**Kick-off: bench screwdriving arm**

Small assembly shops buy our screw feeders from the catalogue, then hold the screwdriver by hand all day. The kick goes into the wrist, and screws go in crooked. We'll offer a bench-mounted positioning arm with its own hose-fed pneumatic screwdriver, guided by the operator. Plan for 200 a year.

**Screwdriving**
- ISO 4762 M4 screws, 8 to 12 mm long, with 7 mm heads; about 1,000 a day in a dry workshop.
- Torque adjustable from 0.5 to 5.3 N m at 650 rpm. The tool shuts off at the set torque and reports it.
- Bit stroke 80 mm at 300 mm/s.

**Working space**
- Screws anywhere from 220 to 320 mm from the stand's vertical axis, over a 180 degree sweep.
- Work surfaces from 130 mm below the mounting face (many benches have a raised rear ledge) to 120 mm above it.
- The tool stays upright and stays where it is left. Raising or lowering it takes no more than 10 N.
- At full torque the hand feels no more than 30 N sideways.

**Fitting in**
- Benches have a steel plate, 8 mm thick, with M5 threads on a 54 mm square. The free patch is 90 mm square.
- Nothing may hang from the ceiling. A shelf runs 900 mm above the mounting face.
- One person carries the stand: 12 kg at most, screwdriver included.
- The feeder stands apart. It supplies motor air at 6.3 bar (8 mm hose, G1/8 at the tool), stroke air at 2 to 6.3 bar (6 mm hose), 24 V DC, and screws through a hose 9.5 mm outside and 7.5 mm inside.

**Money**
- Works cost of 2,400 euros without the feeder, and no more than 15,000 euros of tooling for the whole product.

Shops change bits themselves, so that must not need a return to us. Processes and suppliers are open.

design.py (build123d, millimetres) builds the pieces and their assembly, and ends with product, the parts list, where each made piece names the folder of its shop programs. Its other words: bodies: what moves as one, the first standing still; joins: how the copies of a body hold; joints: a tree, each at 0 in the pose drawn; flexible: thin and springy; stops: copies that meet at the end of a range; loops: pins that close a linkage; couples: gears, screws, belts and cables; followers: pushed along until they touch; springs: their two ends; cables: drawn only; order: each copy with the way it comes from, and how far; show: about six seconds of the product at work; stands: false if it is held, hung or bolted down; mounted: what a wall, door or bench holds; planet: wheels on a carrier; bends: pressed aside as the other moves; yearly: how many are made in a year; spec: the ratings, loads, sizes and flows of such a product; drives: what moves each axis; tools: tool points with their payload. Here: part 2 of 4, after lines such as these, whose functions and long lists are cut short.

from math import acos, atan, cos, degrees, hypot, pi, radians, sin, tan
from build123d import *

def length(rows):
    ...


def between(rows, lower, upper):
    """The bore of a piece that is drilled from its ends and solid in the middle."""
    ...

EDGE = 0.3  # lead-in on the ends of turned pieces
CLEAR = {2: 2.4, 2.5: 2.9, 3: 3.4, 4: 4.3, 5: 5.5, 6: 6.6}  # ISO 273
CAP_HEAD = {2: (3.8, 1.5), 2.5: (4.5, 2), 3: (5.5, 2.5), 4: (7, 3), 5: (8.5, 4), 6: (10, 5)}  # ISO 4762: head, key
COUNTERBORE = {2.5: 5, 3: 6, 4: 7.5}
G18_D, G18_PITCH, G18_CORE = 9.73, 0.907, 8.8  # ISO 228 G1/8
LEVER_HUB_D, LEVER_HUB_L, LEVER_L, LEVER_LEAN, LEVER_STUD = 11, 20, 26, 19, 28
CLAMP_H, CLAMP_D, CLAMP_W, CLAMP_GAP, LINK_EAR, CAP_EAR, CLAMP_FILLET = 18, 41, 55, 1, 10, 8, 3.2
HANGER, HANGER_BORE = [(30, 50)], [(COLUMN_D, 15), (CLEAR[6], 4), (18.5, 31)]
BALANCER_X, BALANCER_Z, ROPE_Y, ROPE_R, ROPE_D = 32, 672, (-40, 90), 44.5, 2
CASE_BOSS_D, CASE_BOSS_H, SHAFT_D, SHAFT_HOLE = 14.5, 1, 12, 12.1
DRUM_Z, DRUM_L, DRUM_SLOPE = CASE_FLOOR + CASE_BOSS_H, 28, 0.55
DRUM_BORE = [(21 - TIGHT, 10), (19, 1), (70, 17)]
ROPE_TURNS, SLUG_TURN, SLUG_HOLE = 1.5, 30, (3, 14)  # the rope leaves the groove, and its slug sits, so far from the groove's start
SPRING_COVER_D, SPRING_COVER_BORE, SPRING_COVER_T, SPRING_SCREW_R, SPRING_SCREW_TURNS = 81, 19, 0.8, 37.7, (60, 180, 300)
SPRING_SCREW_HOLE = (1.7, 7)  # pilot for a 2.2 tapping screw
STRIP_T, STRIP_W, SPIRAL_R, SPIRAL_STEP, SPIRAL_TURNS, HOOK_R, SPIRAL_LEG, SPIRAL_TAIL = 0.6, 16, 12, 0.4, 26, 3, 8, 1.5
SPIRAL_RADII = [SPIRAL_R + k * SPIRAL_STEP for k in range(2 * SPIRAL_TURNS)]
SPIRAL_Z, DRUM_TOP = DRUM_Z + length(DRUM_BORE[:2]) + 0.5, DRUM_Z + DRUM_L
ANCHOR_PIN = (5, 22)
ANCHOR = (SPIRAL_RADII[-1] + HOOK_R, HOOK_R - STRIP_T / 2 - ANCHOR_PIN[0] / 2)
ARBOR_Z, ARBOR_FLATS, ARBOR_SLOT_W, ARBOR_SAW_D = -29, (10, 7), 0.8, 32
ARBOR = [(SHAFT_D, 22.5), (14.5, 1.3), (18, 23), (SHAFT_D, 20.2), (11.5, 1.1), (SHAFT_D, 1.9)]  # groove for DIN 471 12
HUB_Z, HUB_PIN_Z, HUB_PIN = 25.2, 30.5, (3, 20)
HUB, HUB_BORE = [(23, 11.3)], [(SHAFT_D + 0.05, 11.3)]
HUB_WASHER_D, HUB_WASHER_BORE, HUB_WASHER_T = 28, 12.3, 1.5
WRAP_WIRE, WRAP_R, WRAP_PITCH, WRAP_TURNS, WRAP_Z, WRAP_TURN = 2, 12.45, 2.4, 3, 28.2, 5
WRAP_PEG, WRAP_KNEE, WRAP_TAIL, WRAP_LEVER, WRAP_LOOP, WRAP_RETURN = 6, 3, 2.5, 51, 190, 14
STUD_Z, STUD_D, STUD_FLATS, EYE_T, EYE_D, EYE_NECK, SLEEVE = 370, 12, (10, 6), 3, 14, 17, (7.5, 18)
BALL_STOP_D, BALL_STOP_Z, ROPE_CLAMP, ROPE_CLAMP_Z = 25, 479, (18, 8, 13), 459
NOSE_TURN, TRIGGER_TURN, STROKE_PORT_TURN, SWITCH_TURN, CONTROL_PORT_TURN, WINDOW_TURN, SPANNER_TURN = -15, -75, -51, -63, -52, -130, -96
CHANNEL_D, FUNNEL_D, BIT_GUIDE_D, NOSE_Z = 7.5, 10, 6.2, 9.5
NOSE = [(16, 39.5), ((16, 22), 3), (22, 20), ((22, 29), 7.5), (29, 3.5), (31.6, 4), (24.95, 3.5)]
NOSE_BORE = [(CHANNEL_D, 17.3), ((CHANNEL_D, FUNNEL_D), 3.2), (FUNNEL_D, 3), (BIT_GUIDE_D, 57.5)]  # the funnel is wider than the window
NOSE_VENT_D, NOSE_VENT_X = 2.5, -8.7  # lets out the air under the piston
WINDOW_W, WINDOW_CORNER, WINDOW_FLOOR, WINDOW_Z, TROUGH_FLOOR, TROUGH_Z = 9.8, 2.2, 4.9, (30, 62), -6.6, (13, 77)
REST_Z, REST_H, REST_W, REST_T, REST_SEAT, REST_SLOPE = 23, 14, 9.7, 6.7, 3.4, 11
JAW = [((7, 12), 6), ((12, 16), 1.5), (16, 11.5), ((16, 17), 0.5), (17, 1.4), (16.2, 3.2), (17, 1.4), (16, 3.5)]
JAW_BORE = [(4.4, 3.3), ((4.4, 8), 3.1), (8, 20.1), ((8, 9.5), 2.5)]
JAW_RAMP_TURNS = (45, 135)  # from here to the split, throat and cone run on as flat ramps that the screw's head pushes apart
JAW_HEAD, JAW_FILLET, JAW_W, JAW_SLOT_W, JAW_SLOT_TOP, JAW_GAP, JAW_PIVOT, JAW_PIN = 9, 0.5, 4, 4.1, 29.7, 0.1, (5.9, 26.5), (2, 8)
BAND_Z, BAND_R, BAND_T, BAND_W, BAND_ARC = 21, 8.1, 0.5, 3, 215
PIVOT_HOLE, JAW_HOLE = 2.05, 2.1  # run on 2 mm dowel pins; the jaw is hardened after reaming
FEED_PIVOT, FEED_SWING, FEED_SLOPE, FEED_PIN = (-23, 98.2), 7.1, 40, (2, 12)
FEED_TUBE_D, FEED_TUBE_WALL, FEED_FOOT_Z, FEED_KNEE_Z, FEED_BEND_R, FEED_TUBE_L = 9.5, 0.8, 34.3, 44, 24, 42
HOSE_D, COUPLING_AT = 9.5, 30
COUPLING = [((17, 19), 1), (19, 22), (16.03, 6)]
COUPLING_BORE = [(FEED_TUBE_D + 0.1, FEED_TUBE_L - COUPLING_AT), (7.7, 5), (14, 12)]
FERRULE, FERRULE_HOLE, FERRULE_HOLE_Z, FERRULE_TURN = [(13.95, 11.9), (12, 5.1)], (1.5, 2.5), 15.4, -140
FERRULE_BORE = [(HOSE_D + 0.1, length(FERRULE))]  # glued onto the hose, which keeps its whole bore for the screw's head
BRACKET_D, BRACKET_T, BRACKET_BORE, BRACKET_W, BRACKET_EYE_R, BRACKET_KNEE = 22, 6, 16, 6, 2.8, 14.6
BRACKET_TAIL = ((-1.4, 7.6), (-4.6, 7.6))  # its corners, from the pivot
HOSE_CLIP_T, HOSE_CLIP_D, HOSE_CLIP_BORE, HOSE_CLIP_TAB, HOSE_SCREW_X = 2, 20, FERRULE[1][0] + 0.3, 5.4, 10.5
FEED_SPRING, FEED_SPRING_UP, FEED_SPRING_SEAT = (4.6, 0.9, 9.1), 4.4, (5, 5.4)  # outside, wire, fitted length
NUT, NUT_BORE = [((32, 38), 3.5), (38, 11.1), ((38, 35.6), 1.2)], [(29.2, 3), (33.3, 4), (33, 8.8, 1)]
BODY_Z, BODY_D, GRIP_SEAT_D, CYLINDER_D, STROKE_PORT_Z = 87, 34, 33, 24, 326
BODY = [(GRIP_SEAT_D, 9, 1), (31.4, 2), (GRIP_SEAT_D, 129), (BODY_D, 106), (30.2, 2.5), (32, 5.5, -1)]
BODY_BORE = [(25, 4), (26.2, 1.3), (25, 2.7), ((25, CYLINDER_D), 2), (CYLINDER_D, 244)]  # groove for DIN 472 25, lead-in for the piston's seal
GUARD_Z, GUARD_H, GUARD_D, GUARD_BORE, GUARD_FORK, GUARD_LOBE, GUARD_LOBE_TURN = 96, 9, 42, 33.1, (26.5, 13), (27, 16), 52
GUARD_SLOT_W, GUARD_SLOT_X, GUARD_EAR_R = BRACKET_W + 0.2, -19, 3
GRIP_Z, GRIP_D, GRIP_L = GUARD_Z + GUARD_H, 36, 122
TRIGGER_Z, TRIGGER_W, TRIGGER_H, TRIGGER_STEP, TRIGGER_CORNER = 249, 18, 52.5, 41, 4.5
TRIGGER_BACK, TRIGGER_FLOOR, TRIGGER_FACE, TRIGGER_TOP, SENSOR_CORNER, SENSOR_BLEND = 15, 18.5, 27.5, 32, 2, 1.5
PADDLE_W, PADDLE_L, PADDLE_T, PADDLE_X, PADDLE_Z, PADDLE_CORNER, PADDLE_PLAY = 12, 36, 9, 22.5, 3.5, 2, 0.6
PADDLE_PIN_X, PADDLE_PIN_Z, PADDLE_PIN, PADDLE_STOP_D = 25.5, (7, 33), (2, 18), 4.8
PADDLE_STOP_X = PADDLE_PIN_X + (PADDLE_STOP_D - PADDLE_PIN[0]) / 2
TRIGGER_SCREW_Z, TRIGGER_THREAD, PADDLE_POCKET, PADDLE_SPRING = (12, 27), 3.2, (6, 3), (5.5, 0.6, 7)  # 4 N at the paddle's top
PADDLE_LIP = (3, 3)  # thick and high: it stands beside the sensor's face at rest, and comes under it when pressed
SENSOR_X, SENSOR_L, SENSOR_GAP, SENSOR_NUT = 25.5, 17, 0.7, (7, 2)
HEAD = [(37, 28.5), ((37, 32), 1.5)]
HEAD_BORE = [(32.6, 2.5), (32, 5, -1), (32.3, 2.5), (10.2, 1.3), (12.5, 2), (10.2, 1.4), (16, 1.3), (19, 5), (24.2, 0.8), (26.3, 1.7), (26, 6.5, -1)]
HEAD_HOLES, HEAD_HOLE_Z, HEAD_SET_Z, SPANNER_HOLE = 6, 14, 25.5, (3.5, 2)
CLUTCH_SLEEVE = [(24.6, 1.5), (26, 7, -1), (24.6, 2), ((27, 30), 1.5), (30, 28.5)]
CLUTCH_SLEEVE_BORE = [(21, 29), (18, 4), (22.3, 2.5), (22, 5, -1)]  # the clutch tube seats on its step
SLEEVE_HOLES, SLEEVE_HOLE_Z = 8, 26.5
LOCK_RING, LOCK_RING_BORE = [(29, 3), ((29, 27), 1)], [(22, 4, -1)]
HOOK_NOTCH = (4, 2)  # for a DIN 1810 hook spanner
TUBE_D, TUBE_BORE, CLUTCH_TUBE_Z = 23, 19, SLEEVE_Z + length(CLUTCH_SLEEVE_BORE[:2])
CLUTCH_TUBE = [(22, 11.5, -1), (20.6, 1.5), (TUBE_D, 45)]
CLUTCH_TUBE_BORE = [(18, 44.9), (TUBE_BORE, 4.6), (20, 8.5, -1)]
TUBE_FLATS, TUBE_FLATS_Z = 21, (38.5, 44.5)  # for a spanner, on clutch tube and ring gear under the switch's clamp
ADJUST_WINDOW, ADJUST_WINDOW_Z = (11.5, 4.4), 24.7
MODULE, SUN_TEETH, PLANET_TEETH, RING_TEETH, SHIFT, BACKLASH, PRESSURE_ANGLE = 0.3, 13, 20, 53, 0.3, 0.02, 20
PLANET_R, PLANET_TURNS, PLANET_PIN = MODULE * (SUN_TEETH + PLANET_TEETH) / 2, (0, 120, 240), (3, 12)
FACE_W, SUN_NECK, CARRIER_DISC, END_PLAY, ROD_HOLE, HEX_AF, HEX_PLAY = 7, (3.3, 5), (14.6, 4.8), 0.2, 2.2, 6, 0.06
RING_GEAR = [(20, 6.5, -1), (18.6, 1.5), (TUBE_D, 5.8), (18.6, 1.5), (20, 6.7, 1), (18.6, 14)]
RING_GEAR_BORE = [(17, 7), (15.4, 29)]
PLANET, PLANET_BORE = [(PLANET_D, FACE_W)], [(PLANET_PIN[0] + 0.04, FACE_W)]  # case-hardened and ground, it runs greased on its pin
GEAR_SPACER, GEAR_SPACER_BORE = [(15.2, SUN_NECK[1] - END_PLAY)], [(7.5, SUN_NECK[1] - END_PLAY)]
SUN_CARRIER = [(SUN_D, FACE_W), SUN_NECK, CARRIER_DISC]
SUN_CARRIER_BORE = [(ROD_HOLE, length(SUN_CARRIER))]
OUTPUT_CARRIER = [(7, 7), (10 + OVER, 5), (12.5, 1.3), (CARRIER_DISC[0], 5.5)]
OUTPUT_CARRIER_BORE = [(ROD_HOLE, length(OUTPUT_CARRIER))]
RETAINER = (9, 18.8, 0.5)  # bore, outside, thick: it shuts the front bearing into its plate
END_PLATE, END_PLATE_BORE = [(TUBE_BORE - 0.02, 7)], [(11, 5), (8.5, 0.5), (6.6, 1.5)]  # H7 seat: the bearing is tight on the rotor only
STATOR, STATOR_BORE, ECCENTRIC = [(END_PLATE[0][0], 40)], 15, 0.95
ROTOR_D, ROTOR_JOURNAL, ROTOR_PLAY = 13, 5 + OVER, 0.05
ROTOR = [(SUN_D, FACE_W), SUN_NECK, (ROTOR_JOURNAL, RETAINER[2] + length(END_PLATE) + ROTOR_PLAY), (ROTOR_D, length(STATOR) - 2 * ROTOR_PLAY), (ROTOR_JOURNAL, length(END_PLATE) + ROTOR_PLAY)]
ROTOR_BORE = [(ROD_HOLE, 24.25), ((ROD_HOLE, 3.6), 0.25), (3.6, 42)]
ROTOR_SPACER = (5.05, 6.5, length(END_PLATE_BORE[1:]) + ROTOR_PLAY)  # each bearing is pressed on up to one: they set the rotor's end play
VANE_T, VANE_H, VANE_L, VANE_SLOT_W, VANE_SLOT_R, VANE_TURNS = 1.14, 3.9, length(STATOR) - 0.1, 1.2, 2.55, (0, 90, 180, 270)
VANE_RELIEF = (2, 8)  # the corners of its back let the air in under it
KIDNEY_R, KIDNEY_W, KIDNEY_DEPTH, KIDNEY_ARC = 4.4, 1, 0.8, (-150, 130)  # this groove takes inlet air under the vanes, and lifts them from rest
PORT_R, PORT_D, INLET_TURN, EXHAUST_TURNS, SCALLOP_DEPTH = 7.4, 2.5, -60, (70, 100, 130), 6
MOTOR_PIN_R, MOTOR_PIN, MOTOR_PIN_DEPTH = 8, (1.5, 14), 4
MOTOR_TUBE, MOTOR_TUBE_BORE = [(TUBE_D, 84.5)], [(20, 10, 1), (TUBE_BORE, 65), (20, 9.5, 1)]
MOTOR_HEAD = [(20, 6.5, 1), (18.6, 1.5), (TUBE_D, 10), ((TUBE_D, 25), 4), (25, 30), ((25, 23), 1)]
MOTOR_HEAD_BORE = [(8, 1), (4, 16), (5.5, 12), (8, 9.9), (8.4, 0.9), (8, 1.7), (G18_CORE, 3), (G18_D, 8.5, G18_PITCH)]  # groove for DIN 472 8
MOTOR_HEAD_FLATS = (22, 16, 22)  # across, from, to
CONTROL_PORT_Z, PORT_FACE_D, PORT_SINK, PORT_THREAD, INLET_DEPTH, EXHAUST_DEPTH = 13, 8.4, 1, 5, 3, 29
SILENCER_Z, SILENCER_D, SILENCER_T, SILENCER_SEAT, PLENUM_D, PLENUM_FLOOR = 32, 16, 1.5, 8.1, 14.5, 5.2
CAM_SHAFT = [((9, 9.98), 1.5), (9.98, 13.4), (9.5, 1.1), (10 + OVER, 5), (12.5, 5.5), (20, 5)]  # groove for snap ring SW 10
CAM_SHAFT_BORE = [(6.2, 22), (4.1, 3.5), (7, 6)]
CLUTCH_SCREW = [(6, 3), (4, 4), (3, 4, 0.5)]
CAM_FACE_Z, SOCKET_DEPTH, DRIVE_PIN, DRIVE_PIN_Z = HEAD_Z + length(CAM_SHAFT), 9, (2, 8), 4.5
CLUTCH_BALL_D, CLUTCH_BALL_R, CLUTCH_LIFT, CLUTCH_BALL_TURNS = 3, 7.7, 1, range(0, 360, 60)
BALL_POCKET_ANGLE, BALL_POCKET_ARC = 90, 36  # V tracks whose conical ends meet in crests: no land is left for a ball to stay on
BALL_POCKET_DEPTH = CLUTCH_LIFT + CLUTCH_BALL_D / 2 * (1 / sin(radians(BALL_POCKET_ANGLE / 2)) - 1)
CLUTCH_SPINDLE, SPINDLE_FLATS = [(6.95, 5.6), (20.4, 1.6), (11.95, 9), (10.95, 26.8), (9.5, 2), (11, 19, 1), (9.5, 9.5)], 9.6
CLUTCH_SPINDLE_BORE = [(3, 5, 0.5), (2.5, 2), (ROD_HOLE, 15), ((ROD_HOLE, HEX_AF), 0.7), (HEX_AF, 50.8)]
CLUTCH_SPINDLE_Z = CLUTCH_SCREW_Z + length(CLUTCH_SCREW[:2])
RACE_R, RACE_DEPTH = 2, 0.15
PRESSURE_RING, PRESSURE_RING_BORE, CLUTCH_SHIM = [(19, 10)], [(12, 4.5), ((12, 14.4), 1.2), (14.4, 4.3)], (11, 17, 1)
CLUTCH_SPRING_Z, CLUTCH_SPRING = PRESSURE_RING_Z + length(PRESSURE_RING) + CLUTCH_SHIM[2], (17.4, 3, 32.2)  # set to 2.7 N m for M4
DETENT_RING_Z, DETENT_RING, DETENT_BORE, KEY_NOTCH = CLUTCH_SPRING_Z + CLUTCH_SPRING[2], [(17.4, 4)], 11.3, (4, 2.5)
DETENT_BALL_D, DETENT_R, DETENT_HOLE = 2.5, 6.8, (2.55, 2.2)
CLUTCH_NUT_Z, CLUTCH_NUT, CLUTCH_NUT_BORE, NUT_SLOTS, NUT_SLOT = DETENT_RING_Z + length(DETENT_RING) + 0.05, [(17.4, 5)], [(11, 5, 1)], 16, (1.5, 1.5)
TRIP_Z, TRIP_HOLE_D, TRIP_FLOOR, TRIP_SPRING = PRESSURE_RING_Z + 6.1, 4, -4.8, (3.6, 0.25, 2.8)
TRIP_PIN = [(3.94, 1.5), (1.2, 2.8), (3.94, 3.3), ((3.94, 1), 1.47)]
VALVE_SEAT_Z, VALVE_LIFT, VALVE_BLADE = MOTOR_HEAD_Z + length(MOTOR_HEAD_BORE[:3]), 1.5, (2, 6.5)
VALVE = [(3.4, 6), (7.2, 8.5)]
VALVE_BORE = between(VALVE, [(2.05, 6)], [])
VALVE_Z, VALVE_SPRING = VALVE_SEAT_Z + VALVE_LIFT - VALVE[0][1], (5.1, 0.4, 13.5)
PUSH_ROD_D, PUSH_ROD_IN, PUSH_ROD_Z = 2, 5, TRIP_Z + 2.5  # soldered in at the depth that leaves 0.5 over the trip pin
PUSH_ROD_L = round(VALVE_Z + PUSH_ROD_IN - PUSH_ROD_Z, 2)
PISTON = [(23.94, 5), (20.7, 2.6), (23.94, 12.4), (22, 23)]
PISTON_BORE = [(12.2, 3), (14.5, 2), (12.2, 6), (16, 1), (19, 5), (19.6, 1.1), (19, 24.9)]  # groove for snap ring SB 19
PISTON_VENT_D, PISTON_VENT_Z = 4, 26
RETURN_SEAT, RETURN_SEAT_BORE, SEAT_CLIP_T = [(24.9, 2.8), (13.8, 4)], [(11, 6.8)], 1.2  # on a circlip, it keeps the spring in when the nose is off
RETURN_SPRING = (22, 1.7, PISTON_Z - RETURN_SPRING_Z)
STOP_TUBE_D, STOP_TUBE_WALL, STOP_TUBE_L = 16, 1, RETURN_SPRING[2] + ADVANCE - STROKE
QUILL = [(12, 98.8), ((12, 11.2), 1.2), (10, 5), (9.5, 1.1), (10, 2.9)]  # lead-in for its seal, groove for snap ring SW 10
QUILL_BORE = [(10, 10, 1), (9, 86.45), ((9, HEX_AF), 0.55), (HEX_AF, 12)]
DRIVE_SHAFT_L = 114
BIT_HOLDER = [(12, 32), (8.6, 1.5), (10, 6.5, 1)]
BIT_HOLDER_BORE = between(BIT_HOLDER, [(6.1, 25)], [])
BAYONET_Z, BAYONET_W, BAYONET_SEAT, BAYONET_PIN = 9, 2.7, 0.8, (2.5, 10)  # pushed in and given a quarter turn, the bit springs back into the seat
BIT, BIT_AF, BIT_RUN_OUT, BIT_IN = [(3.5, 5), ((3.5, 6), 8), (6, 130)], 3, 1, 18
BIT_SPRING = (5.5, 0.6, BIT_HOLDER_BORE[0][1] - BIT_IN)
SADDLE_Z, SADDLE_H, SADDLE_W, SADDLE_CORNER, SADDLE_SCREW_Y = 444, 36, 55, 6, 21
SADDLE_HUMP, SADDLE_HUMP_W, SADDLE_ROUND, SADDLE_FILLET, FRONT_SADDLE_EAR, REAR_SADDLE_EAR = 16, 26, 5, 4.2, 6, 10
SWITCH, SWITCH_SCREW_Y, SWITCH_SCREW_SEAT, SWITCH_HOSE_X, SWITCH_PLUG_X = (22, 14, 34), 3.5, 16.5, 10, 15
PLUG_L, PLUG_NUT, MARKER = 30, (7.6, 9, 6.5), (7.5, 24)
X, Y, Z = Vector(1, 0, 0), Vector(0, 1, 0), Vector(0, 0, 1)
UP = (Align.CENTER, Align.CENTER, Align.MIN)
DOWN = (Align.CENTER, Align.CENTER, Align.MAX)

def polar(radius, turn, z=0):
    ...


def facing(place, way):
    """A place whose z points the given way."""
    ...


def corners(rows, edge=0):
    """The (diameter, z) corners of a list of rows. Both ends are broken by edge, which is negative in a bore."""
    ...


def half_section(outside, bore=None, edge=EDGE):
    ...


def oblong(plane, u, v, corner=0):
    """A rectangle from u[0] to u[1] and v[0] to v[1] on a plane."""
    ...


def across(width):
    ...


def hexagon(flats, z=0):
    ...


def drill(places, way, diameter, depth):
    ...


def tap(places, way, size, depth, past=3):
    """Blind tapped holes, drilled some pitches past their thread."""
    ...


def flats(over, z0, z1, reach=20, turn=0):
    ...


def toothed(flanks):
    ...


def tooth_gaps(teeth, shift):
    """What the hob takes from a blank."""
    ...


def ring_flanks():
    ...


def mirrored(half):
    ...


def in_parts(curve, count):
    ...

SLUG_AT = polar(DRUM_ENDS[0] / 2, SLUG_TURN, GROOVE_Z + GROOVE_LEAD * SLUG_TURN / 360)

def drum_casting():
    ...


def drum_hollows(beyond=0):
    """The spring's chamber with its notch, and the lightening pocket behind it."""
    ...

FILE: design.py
def make_drum():
    with BuildPart() as drum:
        add(drum_casting())
        add(drum_hollows(), mode=Mode.SUBTRACT)
        revolve(half_section(DRUM_BORE[:2], edge=-EDGE), mode=Mode.SUBTRACT)
        drill([polar(SPRING_SCREW_R, turn, DRUM_L) for turn in SPRING_SCREW_TURNS], -Z, *SPRING_SCREW_HOLE)
        drill([ANCHOR], Z, ANCHOR_PIN[0], DRUM_L)
        drill([SLUG_AT], polar(-1, SLUG_TURN), *SLUG_HOLE)
    return drum.part


def make_spring_cover():
    with BuildPart() as cover:
        Cylinder(SPRING_COVER_D / 2, SPRING_COVER_T, align=UP)
        Hole(SPRING_COVER_BORE / 2)
        drill([polar(SPRING_SCREW_R, turn) for turn in SPRING_SCREW_TURNS], Z, 2.4, SPRING_COVER_T)
        drill([ANCHOR], Z, ANCHOR_PIN[0] + 0.2, SPRING_COVER_T)
    return cover.part


SPIRAL_START = (SPIRAL_R - SPIRAL_STEP - HOOK_R - SPIRAL_LEG, -HOOK_R)


def make_spiral_spring():
    """Half turns of growing radius, from a leg in the arbor's slot to a hook round the drum's anchor pin."""
    with BuildPart() as spring:
        with BuildSketch():
            with BuildLine():
                faces = []
                for side in across(STRIP_T):
                    hook = edge = PolarLine(Vector(SPIRAL_START) + Y * side, SPIRAL_LEG, 0)
                    for radius, turn in [(HOOK_R - side, 90), *[(r - side, 180) for r in SPIRAL_RADII], (HOOK_R + side, -180)]:
                        edge = JernArc(edge @ 1, edge % 1, radius, turn)
                    faces.append((hook @ 0, PolarLine(edge @ 1, SPIRAL_TAIL, -90) @ 1))
                for ends in zip(*faces):
                    Line(*ends)
            make_face()
        extrude(amount=STRIP_W, dir=Z)
    return spring.part


ARBOR_SLOT_Y, ARBOR_SLOT_L = -HOOK_R + STRIP_T / 2 - ARBOR_SLOT_W / 2, SPIRAL_Z + STRIP_W - ARBOR_Z


def make_arbor():
    """The spring's leg slides along a sawn slot from the rear end, and wedges in it under load."""
    with BuildPart() as arbor:
        revolve(half_section(ARBOR))
        flats(ARBOR_FLATS[0], 0, ARBOR_FLATS[1])
        with BuildSketch(Plane.XZ.offset(-ARBOR_SLOT_Y)):
            with Locations((ARBOR_SAW_D / 2, ARBOR_SLOT_L / 2)):
                SlotCenterToCenter(ARBOR_SLOT_L, ARBOR_SAW_D, rotation=90)
        extrude(amount=ARBOR_SLOT_W / 2, both=True, mode=Mode.SUBTRACT)
        drill([(0, -SHAFT_D / 2, HUB_PIN_Z - ARBOR_Z)], Y, HUB_PIN[0], SHAFT_D)
    return arbor.part


def make_ratchet_hub():
    with BuildPart() as hub:
        revolve(half_section(HUB, HUB_BORE))
        drill([(0, -HUB[0][0] / 2, HUB_PIN_Z - HUB_Z)], Y, HUB_PIN[0], HUB[0][0])
    return hub.part


def make_hub_washer():
    with BuildPart() as washer:
        Cylinder(HUB_WASHER_D / 2, HUB_WASHER_T, align=UP)
        Hole(HUB_WASHER_BORE / 2)
    return washer.part


def make_wrap_spring():
    """A peg in the cover, coils that grip the hub, and the release lever with its loop."""
    top = WRAP_TURNS * WRAP_PITCH
    with BuildPart() as spring:
        with BuildLine(Plane.XZ.offset(-WRAP_R), mode=Mode.PRIVATE) as tail:
            edge = Line((0, 0), (WRAP_TAIL, 0))
            RadiusArc(edge @ 1, (WRAP_TAIL + WRAP_KNEE, -WRAP_KNEE), WRAP_KNEE)
            Line((WRAP_TAIL + WRAP_KNEE, -WRAP_KNEE), (WRAP_TAIL + WRAP_KNEE, -WRAP_KNEE - WRAP_PEG))
        with BuildLine(mode=Mode.PRIVATE) as lever:
            edge = Line((0, WRAP_R, top), (-WRAP_LEVER, WRAP_R, top))
            edge = JernArc(edge @ 1, edge % 1, WRAP_KNEE, WRAP_LOOP)
            Line(edge @ 1, edge @ 1 + (edge % 1) * WRAP_RETURN)
        with BuildLine(mode=Mode.PRIVATE):
            coils = Spline(*[polar(WRAP_R, 90 + 15 * k, WRAP_PITCH * k / 24) for k in range(24 * WRAP_TURNS + 1)], tangents=[-X, -X], tangent_scalars=[1, 1])
        with BuildSketch(Plane((WRAP_TAIL + WRAP_KNEE, WRAP_R, -WRAP_KNEE - WRAP_PEG))):
            Circle(WRAP_WIRE / 2)
        sweep(path=Wire([*tail.line.edges(), *in_parts(coils, 4 * WRAP_TURNS), *lever.edges()]))
    return spring.part


# ---- Screwdriver: nose
def nose_window(span, floor):
    return oblong(Plane.YZ.offset(floor), across(WINDOW_W), [z - NOSE_Z for z in span], WINDOW_CORNER)


def make_nose():
    with BuildPart() as nose:
        revolve(half_section(NOSE, NOSE_BORE))
        extrude(nose_window(WINDOW_Z, WINDOW_FLOOR), -BODY_D, mode=Mode.SUBTRACT)
        extrude(nose_window(TROUGH_Z, TROUGH_FLOOR), -BODY_D, mode=Mode.SUBTRACT)
        extrude(oblong(Plane.XY, across(JAW_SLOT_W), across(BODY_D)), JAW_SLOT_TOP - NOSE_Z, mode=Mode.SUBTRACT)
        drill([(-BODY_D / 2, y, JAW_PIVOT[1] - NOSE_Z) for y in across(2 * JAW_PIVOT[0])], X, JAW_PIN[0], BODY_D)
        drill([(0, 0, REST_Z - NOSE_Z)], -X, 3, BODY_D)
        drill([(NOSE_VENT_X, 0, TROUGH_Z[1] - NOSE_Z)], Z, NOSE_VENT_D, length(NOSE))
    return nose.part


def rest_side():
    with BuildSketch(Plane.XZ) as sketch:
        Polygon((-REST_H / 2, 0), (REST_H / 2, 0), (REST_H / 2 - REST_T * tan(radians(REST_SLOPE)), REST_T), (-REST_H / 2, REST_T), align=None)
        fillet(sketch.vertices().group_by(Axis.Y)[-1], 1)
    return sketch.sketch


def make_screw_rest():
    """The ledge on which the next screw waits while the feed arm is swung out."""
    with BuildPart() as rest:
        extrude(rest_side(), REST_W / 2, both=True)
        drill([(0, 0, 0)], Z, CLEAR[3], REST_T)
        drill([(0, 0, REST_SEAT)], Z, COUNTERBORE[3], REST_T)
    return rest.part


def jaw_ramp(turn):
    """The section of throat and cone at that turn."""
    with BuildSketch(Plane.XZ.rotated((0, 0, turn))) as sketch:
        Polygon((-1, -2), (JAW_BORE[0][0] / 2, -2), *[(d / 2, z) for d, z in corners(JAW_BORE)[1:3]], (JAW_BORE[2][0] / 2, JAW_HEAD - 1), (-1, JAW_HEAD - 1), align=None)
        fillet(sketch.vertices().group_by(Axis.Y)[-1], 1.2)
    return sketch.sketch


def make_jaw():
    with BuildPart() as jaw:
        revolve(half_section(JAW, JAW_BORE))
        split(bisect_by=Plane.ZX.offset(JAW_GAP))
        for turn, side in zip(JAW_RAMP_TURNS, (1, -1)):
            extrude(jaw_ramp(turn), CHANNEL_D, dir=polar(side, turn - 90), mode=Mode.SUBTRACT)
        for side in (-1, 1):
            extrude(oblong(Plane.XZ, (side * JAW_W / 2, side * BODY_D), (JAW_HEAD, 2 * length(JAW)), JAW_FILLET), BODY_D, both=True, mode=Mode.SUBTRACT)
        drill([(-JAW_W / 2, *JAW_PIVOT)], X, JAW_HOLE, JAW_W)
    return jaw.part


def make_jaw_spring():
    with BuildPart() as band:
        revolve(oblong(Plane.XZ.rotated((0, 0, -BAND_ARC / 2)), (BAND_R, BAND_R + BAND_T), (0, BAND_W)), revolution_arc=BAND_ARC)
    return band.part


def make_feed_tube():
    knee = Vector(0, FEED_KNEE_Z - FEED_FOOT_Z)
    with BuildPart() as tube:
        with BuildLine(Plane.XZ):
            FilletPolyline((0, 0), tuple(knee)[:2], tuple(knee + polar(FEED_TUBE_L, 90 + FEED_SLOPE))[:2], radius=FEED_BEND_R)
        with BuildSketch():
            Circle(FEED_TUBE_D / 2)
            Circle(FEED_TUBE_D / 2 - FEED_TUBE_WALL, mode=Mode.SUBTRACT)
        sweep()
    return tube.part


def make_hose_coupling():
    with BuildPart() as coupling:
        revolve(half_section(COUPLING, COUPLING_BORE))
    return coupling.part


def make_hose_ferrule():
    with BuildPart() as ferrule:
        revolve(half_section(FERRULE, FERRULE_BORE))
        spanner_holes(FERRULE[1][0] / 2, FERRULE_HOLE_Z, 1, FERRULE_HOLE)
    return ferrule.part


# The feed arm is laid out swung in, and the bit holds it out by FEED_SWING.
PIVOT_PLACE = Pos(FEED_PIVOT[0], 0, FEED_PIVOT[1])
SWUNG = PIVOT_PLACE * Rot(0, FEED_SWING, 0) * PIVOT_PLACE.inverse()
COUPLING_PLACE = SWUNG * Pos(0, 0, FEED_KNEE_Z) * Rot(0, -FEED_SLOPE, 0) * Pos(0, 0, COUPLING_AT)
BRACKET_PLACE = COUPLING_PLACE * Pos(0, 0, length(COUPLING[:2]))
BRACKET_EYE = BRACKET_PLACE.inverse() * PIVOT_PLACE  # upright in the tool


def bracket_side():
    def by_eye(x, z):
        place = (BRACKET_EYE * Pos(x, 0, z)).position
        return place.X, place.Z

    heel, knee = (BRACKET_EYE.position.X + BRACKET_EYE_R / 2, 0), (BRACKET_KNEE, BRACKET_T)
    with BuildSketch(Plane.XZ) as sketch:
        Polygon((-BRACKET_D / 2, 0), heel, by_eye(BRACKET_EYE_R, 0), *[by_eye(*corner) for corner in BRACKET_TAIL], knee, (-BRACKET_D / 2, BRACKET_T), align=None)
        fillet([sketch.vertices().sort_by_distance((*corner, 0))[0] for corner in (heel, knee)], 2.2)
    return sketch.sketch


def bracket_plan():
    with BuildSketch() as sketch:
        Circle(BRACKET_D / 2)
        add(oblong(Plane.XY, (0, BRACKET_D + 4), across(BRACKET_W)))
        fillet(sketch.vertices().filter_by_position(Axis.X, 1, BRACKET_D / 2), 2.2)
    return sketch.sketch


def make_feed_bracket():
    seat = BRACKET_EYE * Pos(BRACKET_EYE_R, 0, FEED_SPRING_UP)
    with BuildPart() as bracket:
        extrude(bracket_plan(), BRACKET_D)
        extrude(bracket_side(), BRACKET_D, both=True, mode=Mode.INTERSECT)
        drill([(0, 0, 0)], Z, BRACKET_BORE, BRACKET_T)
        drill([(HOSE_SCREW_X, 0, 0)], Z, 2.5, BRACKET_T)
        drill([BRACKET_EYE.position - Y * BRACKET_W / 2], Y, PIVOT_HOLE, BRACKET_W)
        drill([seat.position], -seat.x_axis.direction, *FEED_SPRING_SEAT)
    return bracket.part


def make_hose_clip():
    """It holds the hose's ferrule down in the coupling."""
    with BuildPart() as clip:
        with BuildSketch():
            Circle(HOSE_CLIP_D / 2)
            with Locations((HOSE_SCREW_X / 2, 0)):
                SlotCenterToCenter(HOSE_SCREW_X, HOSE_CLIP_TAB)
            Circle(HOSE_CLIP_BORE / 2, mode=Mode.SUBTRACT)
        extrude(amount=HOSE_CLIP_T)
        drill([(HOSE_SCREW_X, 0, 0)], Z, CLEAR[2.5], HOSE_CLIP_T)
    return clip.part


# ---- Screwdriver: body
def make_nose_nut():
    with BuildPart() as nut:
        revolve(half_section(NUT, NUT_BORE))
    return nut.part


def air_port(radius, turn, z):
    """An M5 port with a spot face for the fitting's seal."""
    drill([(0, 0, z)], polar(1, turn), PORT_D, radius)
    tap([polar(radius - PORT_SINK, turn, z)], polar(-1, turn), 5, PORT_THREAD)
    drill([polar(radius - PORT_SINK, turn, z)], polar(1, turn), PORT_FACE_D, 2 * PORT_SINK)


def make_tool_body():
    with BuildPart() as body:
        revolve(half_section(BODY, BODY_BORE))
        air_port(BODY_D / 2, 90, STROKE_PORT_Z - BODY_Z)
        turn = 90 + TRIGGER_TURN - STROKE_PORT_TURN
        tap([polar(BODY_D / 2, turn, TRIGGER_Z + z - BODY_Z) for z in TRIGGER_SCREW_Z], polar(-1, turn), 2, TRIGGER_THREAD, past=2)
    return body.part


def guard_outline():
    with BuildSketch() as sketch:
        Circle(GUARD_D / 2)
        add(oblong(Plane.XY, (-GUARD_FORK[0], 0), across(GUARD_FORK[1]), 2))
        add(oblong(Plane.XY.rotated((0, 0, GUARD_LOBE_TURN)), (0, GUARD_LOBE[0]), across(GUARD_LOBE[1]), 4))
        fillet([v for v in sketch.vertices() if abs(hypot(v.X, v.Y) - GUARD_D / 2) < 0.01 and abs(v.Y) > 1], CLAMP_FILLET)
    return sketch.sketch


def spring_notch():
    """The feed spring lies here, and bears on the tool body."""
    floor = FEED_PIVOT[1] - GUARD_Z + FEED_SPRING_UP - FEED_SPRING_SEAT[0] / 2
    return oblong(Plane.XY.offset(floor), (GUARD_SLOT_X - 3, 3 - GUARD_BORE / 2), across(FEED_SPRING_SEAT[0]))


def make_hand_guard():
    pivot_z = FEED_PIVOT[1] - GUARD_Z
    with BuildPart() as guard:
        extrude(guard_outline(), GUARD_H)
        extrude(oblong(Plane.XZ, (-GUARD_FORK[0], GUARD_D), (0, GUARD_H), GUARD_EAR_R), GUARD_D, both=True, mode=Mode.INTERSECT)
        drill([(0, 0, 0)], Z, GUARD_BORE, GUARD_H)
        extrude(oblong(Plane.XY, (-GUARD_D, GUARD_SLOT_X), across(GUARD_SLOT_W)), GUARD_H, mode=Mode.SUBTRACT)
        drill([(FEED_PIVOT[0], -GUARD_D / 2, pivot_z)], Y, FEED_PIN[0], GUARD_D)
        extrude(spring_notch(), GUARD_H, mode=Mode.SUBTRACT)
        drill([(0, 0, GUARD_H / 2)], polar(1, GUARD_LOBE_TURN), 5, GUARD_D)
    return guard.part


def make_grip():
    with BuildPart() as grip:
        Cylinder(GRIP_D / 2, GRIP_L, align=UP)
        Hole(GRIP_SEAT_D / 2)
    return grip.part


def trigger_outline():
    with BuildSketch(Plane.YZ.offset(TRIGGER_BACK)) as sketch:
        Rectangle(TRIGGER_W, TRIGGER_H, align=(Align.CENTER, Align.MIN))
        fillet(sketch.vertices().group_by(Axis.Y)[0], TRIGGER_CORNER)
        fillet(sketch.vertices().group_by(Axis.Y)[-1], SENSOR_CORNER)
    return sketch.sketch


def sensor_block(x, beyond=0):
    return oblong(Plane.YZ.offset(x), across(TRIGGER_W + 2 * beyond), (TRIGGER_STEP - beyond, TRIGGER_H + beyond), SENSOR_CORNER + beyond)


def paddle_outline(x, play=0):
    return oblong(Plane.YZ.offset(x), across(PADDLE_W + 2 * play), (PADDLE_Z - play, PADDLE_Z + PADDLE_L + play), PADDLE_CORNER + play)


def make_trigger_housing():
    with BuildPart() as housing:
        extrude(trigger_outline(), TRIGGER_FACE - TRIGGER_BACK)
        extrude(sensor_block(TRIGGER_FACE), TRIGGER_TOP - TRIGGER_FACE)
        fillet(housing.faces().sort_by(Axis.X)[-1].edges(), SENSOR_BLEND)
        drill([(0, 0, 0)], Z, BODY_D, TRIGGER_H)
        extrude(paddle_outline(TRIGGER_FLOOR, PADDLE_PLAY), TRIGGER_TOP, mode=Mode.SUBTRACT)
        drill([(0, 0, z) for z in TRIGGER_SCREW_Z], X, CLEAR[2], TRIGGER_FLOOR)
        drill([(PADDLE_PIN_X, -TRIGGER_W / 2, z) for z in PADDLE_PIN_Z], Y, PADDLE_PIN[0], TRIGGER_W)
        drill([(SENSOR_X, 0, TRIGGER_H)], -Z, 5, TRIGGER_H - PADDLE_Z - PADDLE_L)
    return housing.part


def paddle_step():
    """The gap behind the lip, into which the sensor looks at rest."""
    top = PADDLE_Z + PADDLE_L
    return oblong(Plane.YZ.offset(PADDLE_X + PADDLE_T - PADDLE_LIP[0]), across(2 * PADDLE_W), (top - PADDLE_LIP[1], top + PADDLE_T))


def make_paddle():
    with BuildPart() as paddle:
        extrude(paddle_outline(PADDLE_X), PADDLE_T)
        extrude(paddle_step(), -PADDLE_T, mode=Mode.SUBTRACT)
        drill([(PADDLE_PIN_X, -PADDLE_W / 2, PADDLE_PIN_Z[0])], Y, PIVOT_HOLE, PADDLE_W)
        drill([(PADDLE_STOP_X, -PADDLE_W / 2, PADDLE_PIN_Z[1])], Y, PADDLE_STOP_D, PADDLE_W)
        drill([(PADDLE_X, 0, TRIGGER_SCREW_Z[1])], X, *PADDLE_POCKET)
    return paddle.part


def spanner_holes(radius, z, count, size=SPANNER_HOLE):
    for k in range(count):
        drill([polar(radius, 90 + k * 360 / count, z)], polar(-1, 90 + k * 360 / count), *size)


def make_tool_head():
    with BuildPart() as head:
        revolve(half_section(HEAD, HEAD_BORE))
        spanner_holes(HEAD[0][0] / 2, HEAD_HOLE_Z, HEAD_HOLES)
        drill([(0, 0, HEAD_SET_Z)], Y, 3, HEAD[0][0])
    return head.part


def make_clutch_sleeve():
    with BuildPart() as sleeve:
        revolve(half_section(CLUTCH_SLEEVE, CLUTCH_SLEEVE_BORE))
        spanner_holes(CLUTCH_SLEEVE[-1][0] / 2, SLEEVE_HOLE_Z, SLEEVE_HOLES)
    return sleeve.part


def make_lock_ring():
    with BuildPart() as ring:
        revolve(half_section(LOCK_RING, LOCK_RING_BORE))
        with Locations((0, LOCK_RING[0][0] / 2)):
            Box(HOOK_NOTCH[0], 2 * HOOK_NOTCH[1], length(LOCK_RING), align=UP, mode=Mode.SUBTRACT)
    return ring.part


def adjust_window():
    with BuildSketch(Plane.XZ) as sketch:
        with Locations((0, ADJUST_WINDOW_Z)):
            SlotOverall(*ADJUST_WINDOW, rotation=90)
    return sketch.sketch


def make_clutch_tube():
    with BuildPart() as tube:
        revolve(half_section(CLUTCH_TUBE, CLUTCH_TUBE_BORE))
        extrude(adjust_window(), TUBE_D, dir=Y, mode=Mode.SUBTRACT)
        flats(TUBE_FLATS, *TUBE_FLATS_Z)
    return tube.part


# ---- Screwdriver: gearing and motor
def make_ring_gear():
    with BuildPart() as ring:
        revolve(half_section(RING_GEAR, RING_GEAR_BORE))
        extrude(toothed(ring_flanks()), length(RING_GEAR), mode=Mode.SUBTRACT)
        flats(TUBE_FLATS, length(RING_GEAR[:2]), length(RING_GEAR[:3]))
    return ring.part


def make_planet():
    with BuildPart() as planet:
        revolve(half_section(PLANET, PLANET_BORE, edge=0))
        extrude(tooth_gaps(PLANET_TEETH, -SHIFT), FACE_W, mode=Mode.SUBTRACT)
    return planet.part


def make_gear_spacer():
    with BuildPart() as spacer:
        revolve(half_section(GEAR_SPACER, GEAR_SPACER_BORE))
    return spacer.part


def make_sun_carrier():
    with BuildPart() as carrier:
        revolve(half_section(SUN_CARRIER, SUN_CARRIER_BORE))
        extrude(tooth_gaps(SUN_TEETH, SHIFT), FACE_W, mode=Mode.SUBTRACT)
        drill([polar(PLANET_R, turn, length(SUN_CARRIER)) for turn in PLANET_TURNS], -Z, PLANET_PIN[0], CARRIER_DISC[1])
    return carrier.part


def make_output_carrier():
    with BuildPart() as carrier:
        revolve(half_section(OUTPUT_CARRIER, OUTPUT_CARRIER_BORE))
        with BuildSketch():
            Circle(HEX_AF)
            add(hexagon(HEX_AF), mode=Mode.SUBTRACT)
        extrude(amount=OUTPUT_CARRIER[0][1], mode=Mode.SUBTRACT)
        drill([polar(PLANET_R, turn, length(OUTPUT_CARRIER)) for turn in PLANET_TURNS], -Z, PLANET_PIN[0], CARRIER_DISC[1])
    return carrier.part


def make_front_bearing_plate():
    with BuildPart() as plate:
        revolve(half_section(END_PLATE, END_PLATE_BORE))
    return plate.part


def make_bearing_retainer():
    return make_ring(*RETAINER)


def make_rotor_spacer():
    return make_ring(*ROTOR_SPACER)


def make_rear_bearing_plate():
    with BuildPart() as plate:
        revolve(half_section(END_PLATE, END_PLATE_BORE[::-1]))
        drill([polar(PORT_R, turn) for turn in (INLET_TURN, *EXHAUST_TURNS)], Z, PORT_D, length(END_PLATE))
        drill([(MOTOR_PIN_R, 0, 0)], Z, MOTOR_PIN[0], length(END_PLATE))
        with BuildSketch():
            with BuildLine(mode=Mode.PRIVATE):
                middle = CenterArc((0, 0), KIDNEY_R, *KIDNEY_ARC)
            SlotArc(middle, KIDNEY_W)
            with Locations(polar((KIDNEY_R + PORT_R) / 2, INLET_TURN)):
                Rectangle(PORT_R - KIDNEY_R, KIDNEY_W, rotation=INLET_TURN)
        extrude(amount=KIDNEY_DEPTH, dir=Z, mode=Mode.SUBTRACT)
    return plate.part

def inlet_channel(z):
    with BuildSketch(Plane.XY.offset(z)) as sketch:
        with Locations(polar(PORT_R / 2, INLET_TURN)):
            SlotCenterToCenter(PORT_R, PORT_D, rotation=INLET_TURN)
    return sketch.sketch


def make_motor_cylinder():
    top = length(STATOR)
    with BuildPart() as cylinder:
        revolve(half_section(STATOR))
        drill([(-ECCENTRIC, 0, 0)], Z, STATOR_BORE, top)
        extrude(inlet_channel(top), -SCALLOP_DEPTH, mode=Mode.SUBTRACT)
        drill([(MOTOR_PIN_R, 0, top)], -Z, MOTOR_PIN[0] + 0.1, MOTOR_PIN_DEPTH)
    return cylinder.part


def make_rotor():
    with BuildPart() as rotor:
        revolve(half_section(ROTOR, ROTOR_BORE))
        extrude(tooth_gaps(SUN_TEETH, SHIFT), FACE_W, mode=Mode.SUBTRACT)
        with BuildSketch(Plane.XY.offset(length(ROTOR[:3]))):
            with PolarLocations(VANE_SLOT_R, len(VANE_TURNS)):
                Rectangle(ROTOR_D, VANE_SLOT_W, align=(Align.MIN, Align.CENTER))
        extrude(amount=ROTOR[3][1], mode=Mode.SUBTRACT)
    return rotor.part


def vane_outline():
    half = [(0, VANE_L / 2), (VANE_RELIEF[0] - VANE_H, VANE_L / 2), (-VANE_H, VANE_L / 2 - VANE_RELIEF[1])]
    with BuildSketch(Plane.XZ) as sketch:
        Polygon(*half, *[(x, -z) for x, z in half[::-1]], align=None)
    return sketch.sketch


def make_vane():
    with BuildPart() as vane:
        extrude(vane_outline(), VANE_T / 2, both=True)
    return vane.part


def make_motor_tube():
    with BuildPart() as tube:
        revolve(half_section(MOTOR_TUBE, MOTOR_TUBE_BORE))
    return tube.part


def make_motor_head():
    with BuildPart() as head:
        revolve(half_section(MOTOR_HEAD, MOTOR_HEAD_BORE))
        extrude(inlet_channel(0), INLET_DEPTH, mode=Mode.SUBTRACT)
        drill([polar(PORT_R, turn) for turn in EXHAUST_TURNS], Z, PORT_D, EXHAUST_DEPTH)
        for floor, size in ((PLENUM_FLOOR, PLENUM_D), (SILENCER_SEAT, SILENCER_D)):
            drill([polar(floor, EXHAUST_TURNS[1], SILENCER_Z)], polar(1, EXHAUST_TURNS[1]), size, TUBE_D)
        flats(*MOTOR_HEAD_FLATS, turn=90)
        drill([(MOTOR_PIN_R, 0, 0)], Z, MOTOR_PIN[0] + 0.1, MOTOR_PIN_DEPTH)
        air_port(TUBE_D / 2, CONTROL_PORT_TURN, CONTROL_PORT_Z)
    return head.part


def make_valve():
    """A poppet; its blade stops on a circlip below the inlet's thread and lets the air by."""
    with BuildPart() as valve:
        revolve(half_section(VALVE, VALVE_BORE))
        flats(VALVE_BLADE[0], length(VALVE) - VALVE_BLADE[1], length(VALVE))
    return valve.part


def make_push_rod():
    with BuildPart() as rod:
        Cylinder(PUSH_ROD_D / 2, PUSH_ROD_L, align=UP)
    return rod.part


# ---- Screwdriver: clutch
def ball_pocket():
    """A ball drives from the end at turn 0."""
    rim = BALL_POCKET_DEPTH * tan(radians(BALL_POCKET_ANGLE / 2))
    with BuildPart() as pocket:
        with BuildSketch(Plane.XZ):
            with Locations((CLUTCH_BALL_R, 0)):
                Polygon((0, -BALL_POCKET_DEPTH), (rim, 0), (-rim, 0), align=None)
        revolve(revolution_arc=BALL_POCKET_ARC)
        with Locations(Location((CLUTCH_BALL_R, 0, 0), 180), Location(polar(CLUTCH_BALL_R, BALL_POCKET_ARC), BALL_POCKET_ARC)):
            Cone(0, rim, BALL_POCKET_DEPTH, 180, align=(Align.CENTER, Align.MIN, Align.MAX))
    return pocket.part


def make_cam_shaft():
    with BuildPart() as cam:
        revolve(half_section(CAM_SHAFT, CAM_SHAFT_BORE))
        extrude(hexagon(HEX_AF + HEX_PLAY), SOCKET_DEPTH, mode=Mode.SUBTRACT)
        drill([(0, -HEX_AF, DRIVE_PIN_Z)], Y, DRIVE_PIN[0] + 0.1, 2 * HEX_AF)
        with Locations(*[Location((0, 0, length(CAM_SHAFT)), turn) for turn in CLUTCH_BALL_TURNS]):
            add(ball_pocket(), mode=Mode.SUBTRACT)
    return cam.part


def make_clutch_spindle():
    with BuildPart() as spindle:
        revolve(half_section(CLUTCH_SPINDLE, CLUTCH_SPINDLE_BORE))
        extrude(hexagon(HEX_AF + HEX_PLAY, length(CLUTCH_SPINDLE)), -SOCKET_DEPTH, mode=Mode.SUBTRACT)
        drill([polar(CLUTCH_BALL_R, turn) for turn in CLUTCH_BALL_TURNS], Z, CLUTCH_BALL_D + 0.1, length(CLUTCH_SPINDLE[:2]))
        drill([(0, TRIP_FLOOR, TRIP_Z - CLUTCH_SPINDLE_Z)], Y, TRIP_HOLE_D, TUBE_D)
        flats(SPINDLE_FLATS, length(CLUTCH_SPINDLE[:5]), length(CLUTCH_SPINDLE[:6]))
    return spindle.part


def make_pressure_ring():
    with BuildPart() as ring:
        revolve(half_section(PRESSURE_RING, PRESSURE_RING_BORE))
        with Locations((0, 0, RACE_DEPTH - RACE_R)):
            Torus(CLUTCH_BALL_R, RACE_R, mode=Mode.SUBTRACT)
    return ring.part


def detent_bore():
    """It is keyed to the spindle's flats."""
    with BuildSketch() as sketch:
        Circle(DETENT_BORE / 2)
        Rectangle(2 * DETENT_BORE, SPINDLE_FLATS + 0.1, mode=Mode.INTERSECT)
        fillet([v for v in sketch.vertices() if abs(v.Y) > 1], 1.7)
    return sketch.sketch


def make_detent_ring():
    top, (wide, deep) = length(DETENT_RING), KEY_NOTCH
    with BuildPart() as ring:
        revolve(half_section(DETENT_RING))
        extrude(detent_bore(), top, mode=Mode.SUBTRACT)
        drill([(0, y, top) for y in across(2 * DETENT_R)], -Z, *DETENT_HOLE)
        with BuildSketch(Plane.YZ):
            with Locations((0, top)):
                SlotOverall(2 * deep, wide, rotation=90)
        extrude(amount=-TUBE_D, mode=Mode.SUBTRACT)
    return ring.part


def make_clutch_nut():
    with BuildPart() as nut:
        revolve(half_section(CLUTCH_NUT, CLUTCH_NUT_BORE))
        with PolarLocations(0, NUT_SLOTS):
            Box(TUBE_D, *NUT_SLOT, align=(Align.MIN, Align.CENTER, Align.MIN), mode=Mode.SUBTRACT)
    return nut.part


def make_trip_pin():
    """The push rod stands on its rear land, and drops into its neck when the pressure ring pushes it in."""
    with BuildPart() as pin:
        revolve(half_section(TRIP_PIN))
    return pin.part


# ---- Screwdriver: bit stroke
def make_piston():
    with BuildPart() as piston:
        revolve(half_section(PISTON, PISTON_BORE))
        drill([(0, -CYLINDER_D / 2, PISTON_VENT_Z)], Y, PISTON_VENT_D, CYLINDER_D)
    return piston.part


def make_return_seat():
    with BuildPart() as seat:
        revolve(half_section(RETURN_SEAT, RETURN_SEAT_BORE))
    return seat.part


def make_stop_tube():
    """The piston lands on it at the end of its stroke."""
    with BuildPart() as tube:
        Cylinder(STOP_TUBE_D / 2, STOP_TUBE_L, align=UP)
        Hole(STOP_TUBE_D / 2 - STOP_TUBE_WALL)
    return tube.part


def make_quill():
    with BuildPart() as quill:
        revolve(half_section(QUILL, QUILL_BORE))
        extrude(hexagon(HEX_AF + HEX_PLAY, length(QUILL)), -length(QUILL_BORE[-2:]), mode=Mode.SUBTRACT)
    return quill.part


def make_drive_shaft():
    with BuildPart() as shaft:
        extrude(hexagon(HEX_AF), -DRIVE_SHAFT_L)
        drill([(0, -HEX_AF / 2, DRIVE_PIN_Z - SOCKET_DEPTH)], Y, DRIVE_PIN[0], HEX_AF)
    return shaft.part


def bayonet_slot(side):
    """An L-shaped slot that starts in the wall toward side * x and runs a quarter of the way round."""
    reach, height = BIT_HOLDER[0][0] / 2, BAYONET_Z + BAYONET_SEAT
    with BuildSketch(Plane.YZ) as sketch:
        SlotCenterToCenter(2 * height, BAYONET_W, rotation=90)
        with Locations((side * reach / 2, height)):
            SlotCenterToCenter(reach, BAYONET_W)
    return sketch.sketch


def bayonet_seat():
    with BuildSketch(Plane.XZ) as sketch:
        with Locations((0, BAYONET_Z + BAYONET_SEAT / 2)):
            SlotCenterToCenter(BAYONET_SEAT, BAYONET_W, rotation=90)
    return sketch.sketch


def make_bit_holder():
    with BuildPart() as holder:
        revolve(half_section(BIT_HOLDER, BIT_HOLDER_BORE))
        for side in (-1, 1):
            extrude(bayonet_slot(side), side * BIT_HOLDER[0][0], mode=Mode.SUBTRACT)
        extrude(bayonet_seat(), BIT_HOLDER[0][0], both=True, mode=Mode.SUBTRACT)
    return holder.part


def make_bit():
    with BuildPart() as bit:
        revolve(half_section(BIT))
        for turn in range(0, 360, 60):  # the ISO 2936 hexagon for ISO 4762 M4
            flank = oblong(Plane.YZ.rotated((0, 0, turn)), (BIT_AF / 2, 2 * BIT_AF), across(2 * BIT[0][1]), BIT_RUN_OUT)
            extrude(flank, BIT_AF, both=True, mode=Mode.SUBTRACT)
        drill([(0, -CHANNEL_D, length(BIT) - BIT_IN + BAYONET_Z)], Y, BAYONET_PIN[0], 2 * CHANNEL_D)
    return bit.part


# ---- Screwdriver: switch clamp
def saddle_plan(ear):
    with BuildSketch() as sketch:
        add(oblong(Plane.XY, (CLAMP_GAP / 2, ear), across(SADDLE_W)))
        add(oblong(Plane.XY, (CLAMP_GAP / 2, SADDLE_HUMP), across(SADDLE_HUMP_W)))
        fillet(sketch.vertices().group_by(Axis.X)[-1], min(SADDLE_ROUND, SADDLE_HUMP - ear - SADDLE_FILLET - 0.3))
        fillet([v for v in sketch.vertices() if abs(v.X - ear) < 0.01 and abs(v.Y) < SADDLE_SCREW_Y], SADDLE_FILLET)
        Circle(TUBE_D / 2, mode=Mode.SUBTRACT)
    return sketch.sketch


def saddle_front():
    return oblong(Plane.YZ, across(SADDLE_W), across(SADDLE_H), SADDLE_CORNER)


def make_front_saddle():
    with BuildPart() as saddle:
        extrude(saddle_plan(FRONT_SADDLE_EAR), SADDLE_H / 2, both=True)
        extrude(saddle_front(), SADDLE_HUMP, mode=Mode.INTERSECT)
        drill([(0, y, 0) for y in across(2 * SADDLE_SCREW_Y)], X, CLEAR[4], SADDLE_HUMP)
        drill([(0, y, 0) for y in across(2 * SWITCH_SCREW_Y)], X, 2.5, SADDLE_HUMP)
    return saddle.part


def make_rear_saddle():
    with BuildPart() as saddle:
        extrude(saddle_plan(REAR_SADDLE_EAR), SADDLE_H / 2, both=True)
        extrude(saddle_front(), SADDLE_HUMP, mode=Mode.INTERSECT)
        drill([(0, y, 0) for y in across(2 * SADDLE_SCREW_Y)], X, 4, SADDLE_HUMP)
    return saddle.part


def coil_spring(outside, wire, fitted):
    return make_ring(outside - 2 * wire, outside, fitted)


def make_return_spring():
    return coil_spring(*RETURN_SPRING)


def make_clutch_spring():
    return coil_spring(*CLUTCH_SPRING)


def make_trip_spring():
    return coil_spring(*TRIP_SPRING)


def make_valve_spring():
    return coil_spring(*VALVE_SPRING)


def make_paddle_spring():
    return coil_spring(*PADDLE_SPRING)


def make_feed_spring():
    return coil_spring(*FEED_SPRING)


def make_bit_spring():
    return coil_spring(*BIT_SPRING)


# ---- Bought parts, to their catalogue sizes
def make_ring(bore, outside, width, edge=0):
    with BuildPart() as ring:
        revolve(half_section([(outside, width)], [(bore, width)], edge))
    return ring.part


def make_bearing(bore, outside, width):
    """Inner and outer ring."""
    wall = 0.32 * (outside - bore)
    return make_ring(bore, bore + wall, width, 0.15), make_ring(bore + wall + 0.4, outside, width, EDGE)


def make_cap_screw(size, long):
    head, key = CAP_HEAD[size]
    with BuildPart() as screw:
        Cylinder(head / 2, size, align=UP)
        Cylinder(size / 2, long, align=DOWN)
        rims = screw.edges().filter_by(GeomType.CIRCLE).sort_by(Axis.Z)
        chamfer([rims[0], rims[-1]], size / 10)
        extrude(hexagon(key, size), -0.55 * size, mode=Mode.SUBTRACT)
    return screw.part


def make_set_screw(size, long):
    with BuildPart() as screw:
        Cylinder(size / 2, long, align=DOWN)
        chamfer(screw.edges().sort_by(Axis.Z)[0], size / 10)
        extrude(hexagon(size / 2), -0.39 * long, mode=Mode.SUBTRACT)
    return screw.part


def make_dome_screw(size, long, head, high, key):
    with BuildPart() as screw:
        Cylinder(head / 2, high, align=UP)
        fillet(screw.edges().sort_by(Axis.Z)[-1], 0.6 * high)
        Cylinder(size / 2, long, align=DOWN)
        extrude(hexagon(key, high), -0.6 * high, mode=Mode.SUBTRACT)
    return screw.part


def make_countersunk_screw(size, long):
    with BuildPart() as screw:
        Cone(size / 2, 1.12 * size, 0.62 * size, align=DOWN)
        Cylinder(size / 2, long, align=DOWN)
        extrude(hexagon(2 * size / 3), -0.43 * size, mode=Mode.SUBTRACT)
    return screw.part


def make_clutch_screw():
    with BuildPart() as screw:
        revolve(half_section(CLUTCH_SCREW))
        extrude(hexagon(2), 1.5, mode=Mode.SUBTRACT)
    return screw.part


def make_dowel(size, long):
    with BuildPart() as pin:
        Cylinder(size / 2, long, align=UP)
        chamfer(pin.edges().filter_by(GeomType.CIRCLE), size / 10)
    return pin.part


def make_circlip(bore, outside, thick):
    with BuildPart() as clip:
        revolve(oblong(Plane.XZ, (bore / 2, outside / 2), (0, thick)), revolution_arc=310)
    return clip.part


def make_o_ring(bore, cord):
    with BuildPart() as ring:
        Torus((bore + cord) / 2, cord / 2)
    return ring.part


def make_ball(size, hole=0):
    with BuildPart() as ball:
        Sphere(size / 2)
        if hole:
            Hole(hole / 2)
    return ball.part


def make_hanger_plug():
    with BuildPart() as plug:
        revolve(half_section([(HANGER_BORE[-1][0] + 0.1, 4), (20, 1)], [(15.5, 3.5), (0, 1.5)]))
    return plug.part


def make_clamp_lever():
    root = Plane((0, 0, LEVER_HUB_L - 4.5), x_dir=Y, z_dir=(cos(radians(LEVER_LEAN)), 0, sin(radians(LEVER_LEAN))))
    with BuildPart() as lever:
        Cone(LEVER_HUB_D / 2 - 0.5, LEVER_HUB_D / 2, LEVER_HUB_L, align=UP)
        fillet(lever.edges().sort_by(Axis.Z)[-1], 2)
        for along, wide, thick in ((0, 4.6, 4.3), (LEVER_L / 2, 4, 3.7), (LEVER_L - 2, 3.2, 2.9)):
            with BuildSketch(root.offset(along)):
                Ellipse(wide, thick)
        loft()
        with Locations(root.offset(LEVER_L - 2).origin + Z * 0.4):
            Sphere(3.6)
        Cylinder(2.5, LEVER_STUD, align=DOWN)
    return lever.part


def make_rope_eye():
    """A thimble eye with the shank for its crimped sleeve; the rope leaves along +y."""
    with BuildPart() as eye:
        with BuildSketch():
            Circle(EYE_D / 2)
            Polygon(*mirrored([(0.48 * EYE_D, 0.14 * EYE_D), (2.5, EYE_NECK)]), align=None)
            Circle(CLEAR[5] / 2, mode=Mode.SUBTRACT)
        extrude(amount=EYE_T / 2, both=True)
        with Locations(facing((0, EYE_NECK, 0), Y)):
            Cylinder(2.4, SLEEVE[1], align=UP)
        drill([(0, EYE_NECK + SLEEVE[1], 0)], -Y, ROPE_D, SLEEVE[1] - 2)
    return eye.part


def make_rope_clamp():
    wide, thick, high = ROPE_CLAMP
    with BuildPart() as clamp:
        with BuildSketch(Plane.XZ) as outline:
            Rectangle(wide, high)
            fillet(outline.vertices().group_by(Axis.X)[-1], 6)
            fillet(outline.vertices().group_by(Axis.X)[0], 3)
        extrude(amount=thick / 2, both=True)
        fillet(clamp.faces().filter_by(Plane.XZ).edges(), 1)
        with Locations(facing((4, -thick / 2 + 1.5, 0), -Y)):
            add(make_cap_screw(4, 5))
        Hole(ROPE_D / 2)
    return clamp.part


INLET_FITTING = [(G18_D, 5), (12.5, 4), (13.5, 23), (11, 1.2), (13.5, 1.3)]


def make_inlet_fitting():
    with BuildPart() as fitting:
        revolve(half_section(INLET_FITTING))
        extrude(hexagon(15, 9), 11)
        revolve(half_section([(6, 18.5), (8, 16)], edge=0), mode=Mode.SUBTRACT)
    return fitting.part


ELBOW_RISE, ELBOW_REACH = 7.5, {4: 12, 6: 20}
STROKE_ORIFICE = 1  # in the stroke elbow's stem: it sets the piston's speed


def make_elbow(hose, nut=0, stem_bore=2.5):
    """A push-in elbow on an M5 stem; the hose leaves along +x."""
    reach, waist = ELBOW_REACH[hose], 0.55 * hose + 0.6
    with BuildPart() as elbow:
        Cylinder(2.5, 3.5, align=DOWN)
        extrude(hexagon(7), 2.5)
        Cylinder(waist - 0.5, ELBOW_RISE, align=UP)
        with Locations((0, 0, ELBOW_RISE)):
            Sphere(waist)
        with Locations(facing((0, 0, ELBOW_RISE), X)):
            Cylinder(waist - 0.3, reach, align=UP)
        with Locations(facing((reach, 0, ELBOW_RISE), X)):
            Cylinder(hose / 2 + 1.6, 0.62 * reach, align=DOWN)
        if nut:
            extrude(facing((reach - 1, 0, ELBOW_RISE), X) * hexagon(nut), -0.4 * reach)
        drill([(0, 0, -3.5)], Z, stem_bore, ELBOW_RISE + 4.5)
        drill([(0, 0, ELBOW_RISE)], X, 2.2, reach)
        drill([(reach, 0, ELBOW_RISE)], -X, hose, reach / 2)
    return elbow.part


def make_start_sensor():
    with BuildPart() as sensor:
        revolve(half_section([(5, SENSOR_L - 2), (6.5, 8)]))
    return sensor.part


def make_sensor_nut():
    with BuildPart() as nut:
        extrude(hexagon(SENSOR_NUT[0]), SENSOR_NUT[1])
        Hole(2.5)
    return nut.part


def make_plug():
    """An M8 sensor plug: seat for the coupling nut, moulded body and strain relief."""
    rows = [(PLUG_NUT[0], PLUG_NUT[2] + 0.5), (8.6, 14.5), ((8.6, 6), 5), (6, 3.5)]
    with BuildPart() as plug:
        revolve(half_section(rows, between(rows, [(6.3, 6)], [(4, 5)]), 0.1))
    return plug.part


def make_pressure_switch():
    deep, wide, high = SWITCH
    screws = [(deep, y, 0) for y in across(2 * SWITCH_SCREW_Y)]
    with BuildPart() as switch:
        Box(deep, wide, high, align=(Align.MIN, Align.CENTER, Align.CENTER))
        fillet(switch.edges().filter_by(Axis.X), 1)
        with Locations((SWITCH_PLUG_X, 0, -high / 2)):
            Cylinder(3.25, 6, align=DOWN)
        with Locations(*[(deep / 2, y, z) for y in across(wide) for z in (-6, 0, 6)]):
            Box(deep - 6, 1, 1, mode=Mode.SUBTRACT)
        drill([(SWITCH_HOSE_X, 0, high / 2)], -Z, 4, 8)
        drill(screws, -X, CLEAR[2.5], deep)
        drill(screws, -X, COUNTERBORE[2.5], deep - SWITCH_SCREW_SEAT)
    return switch.part
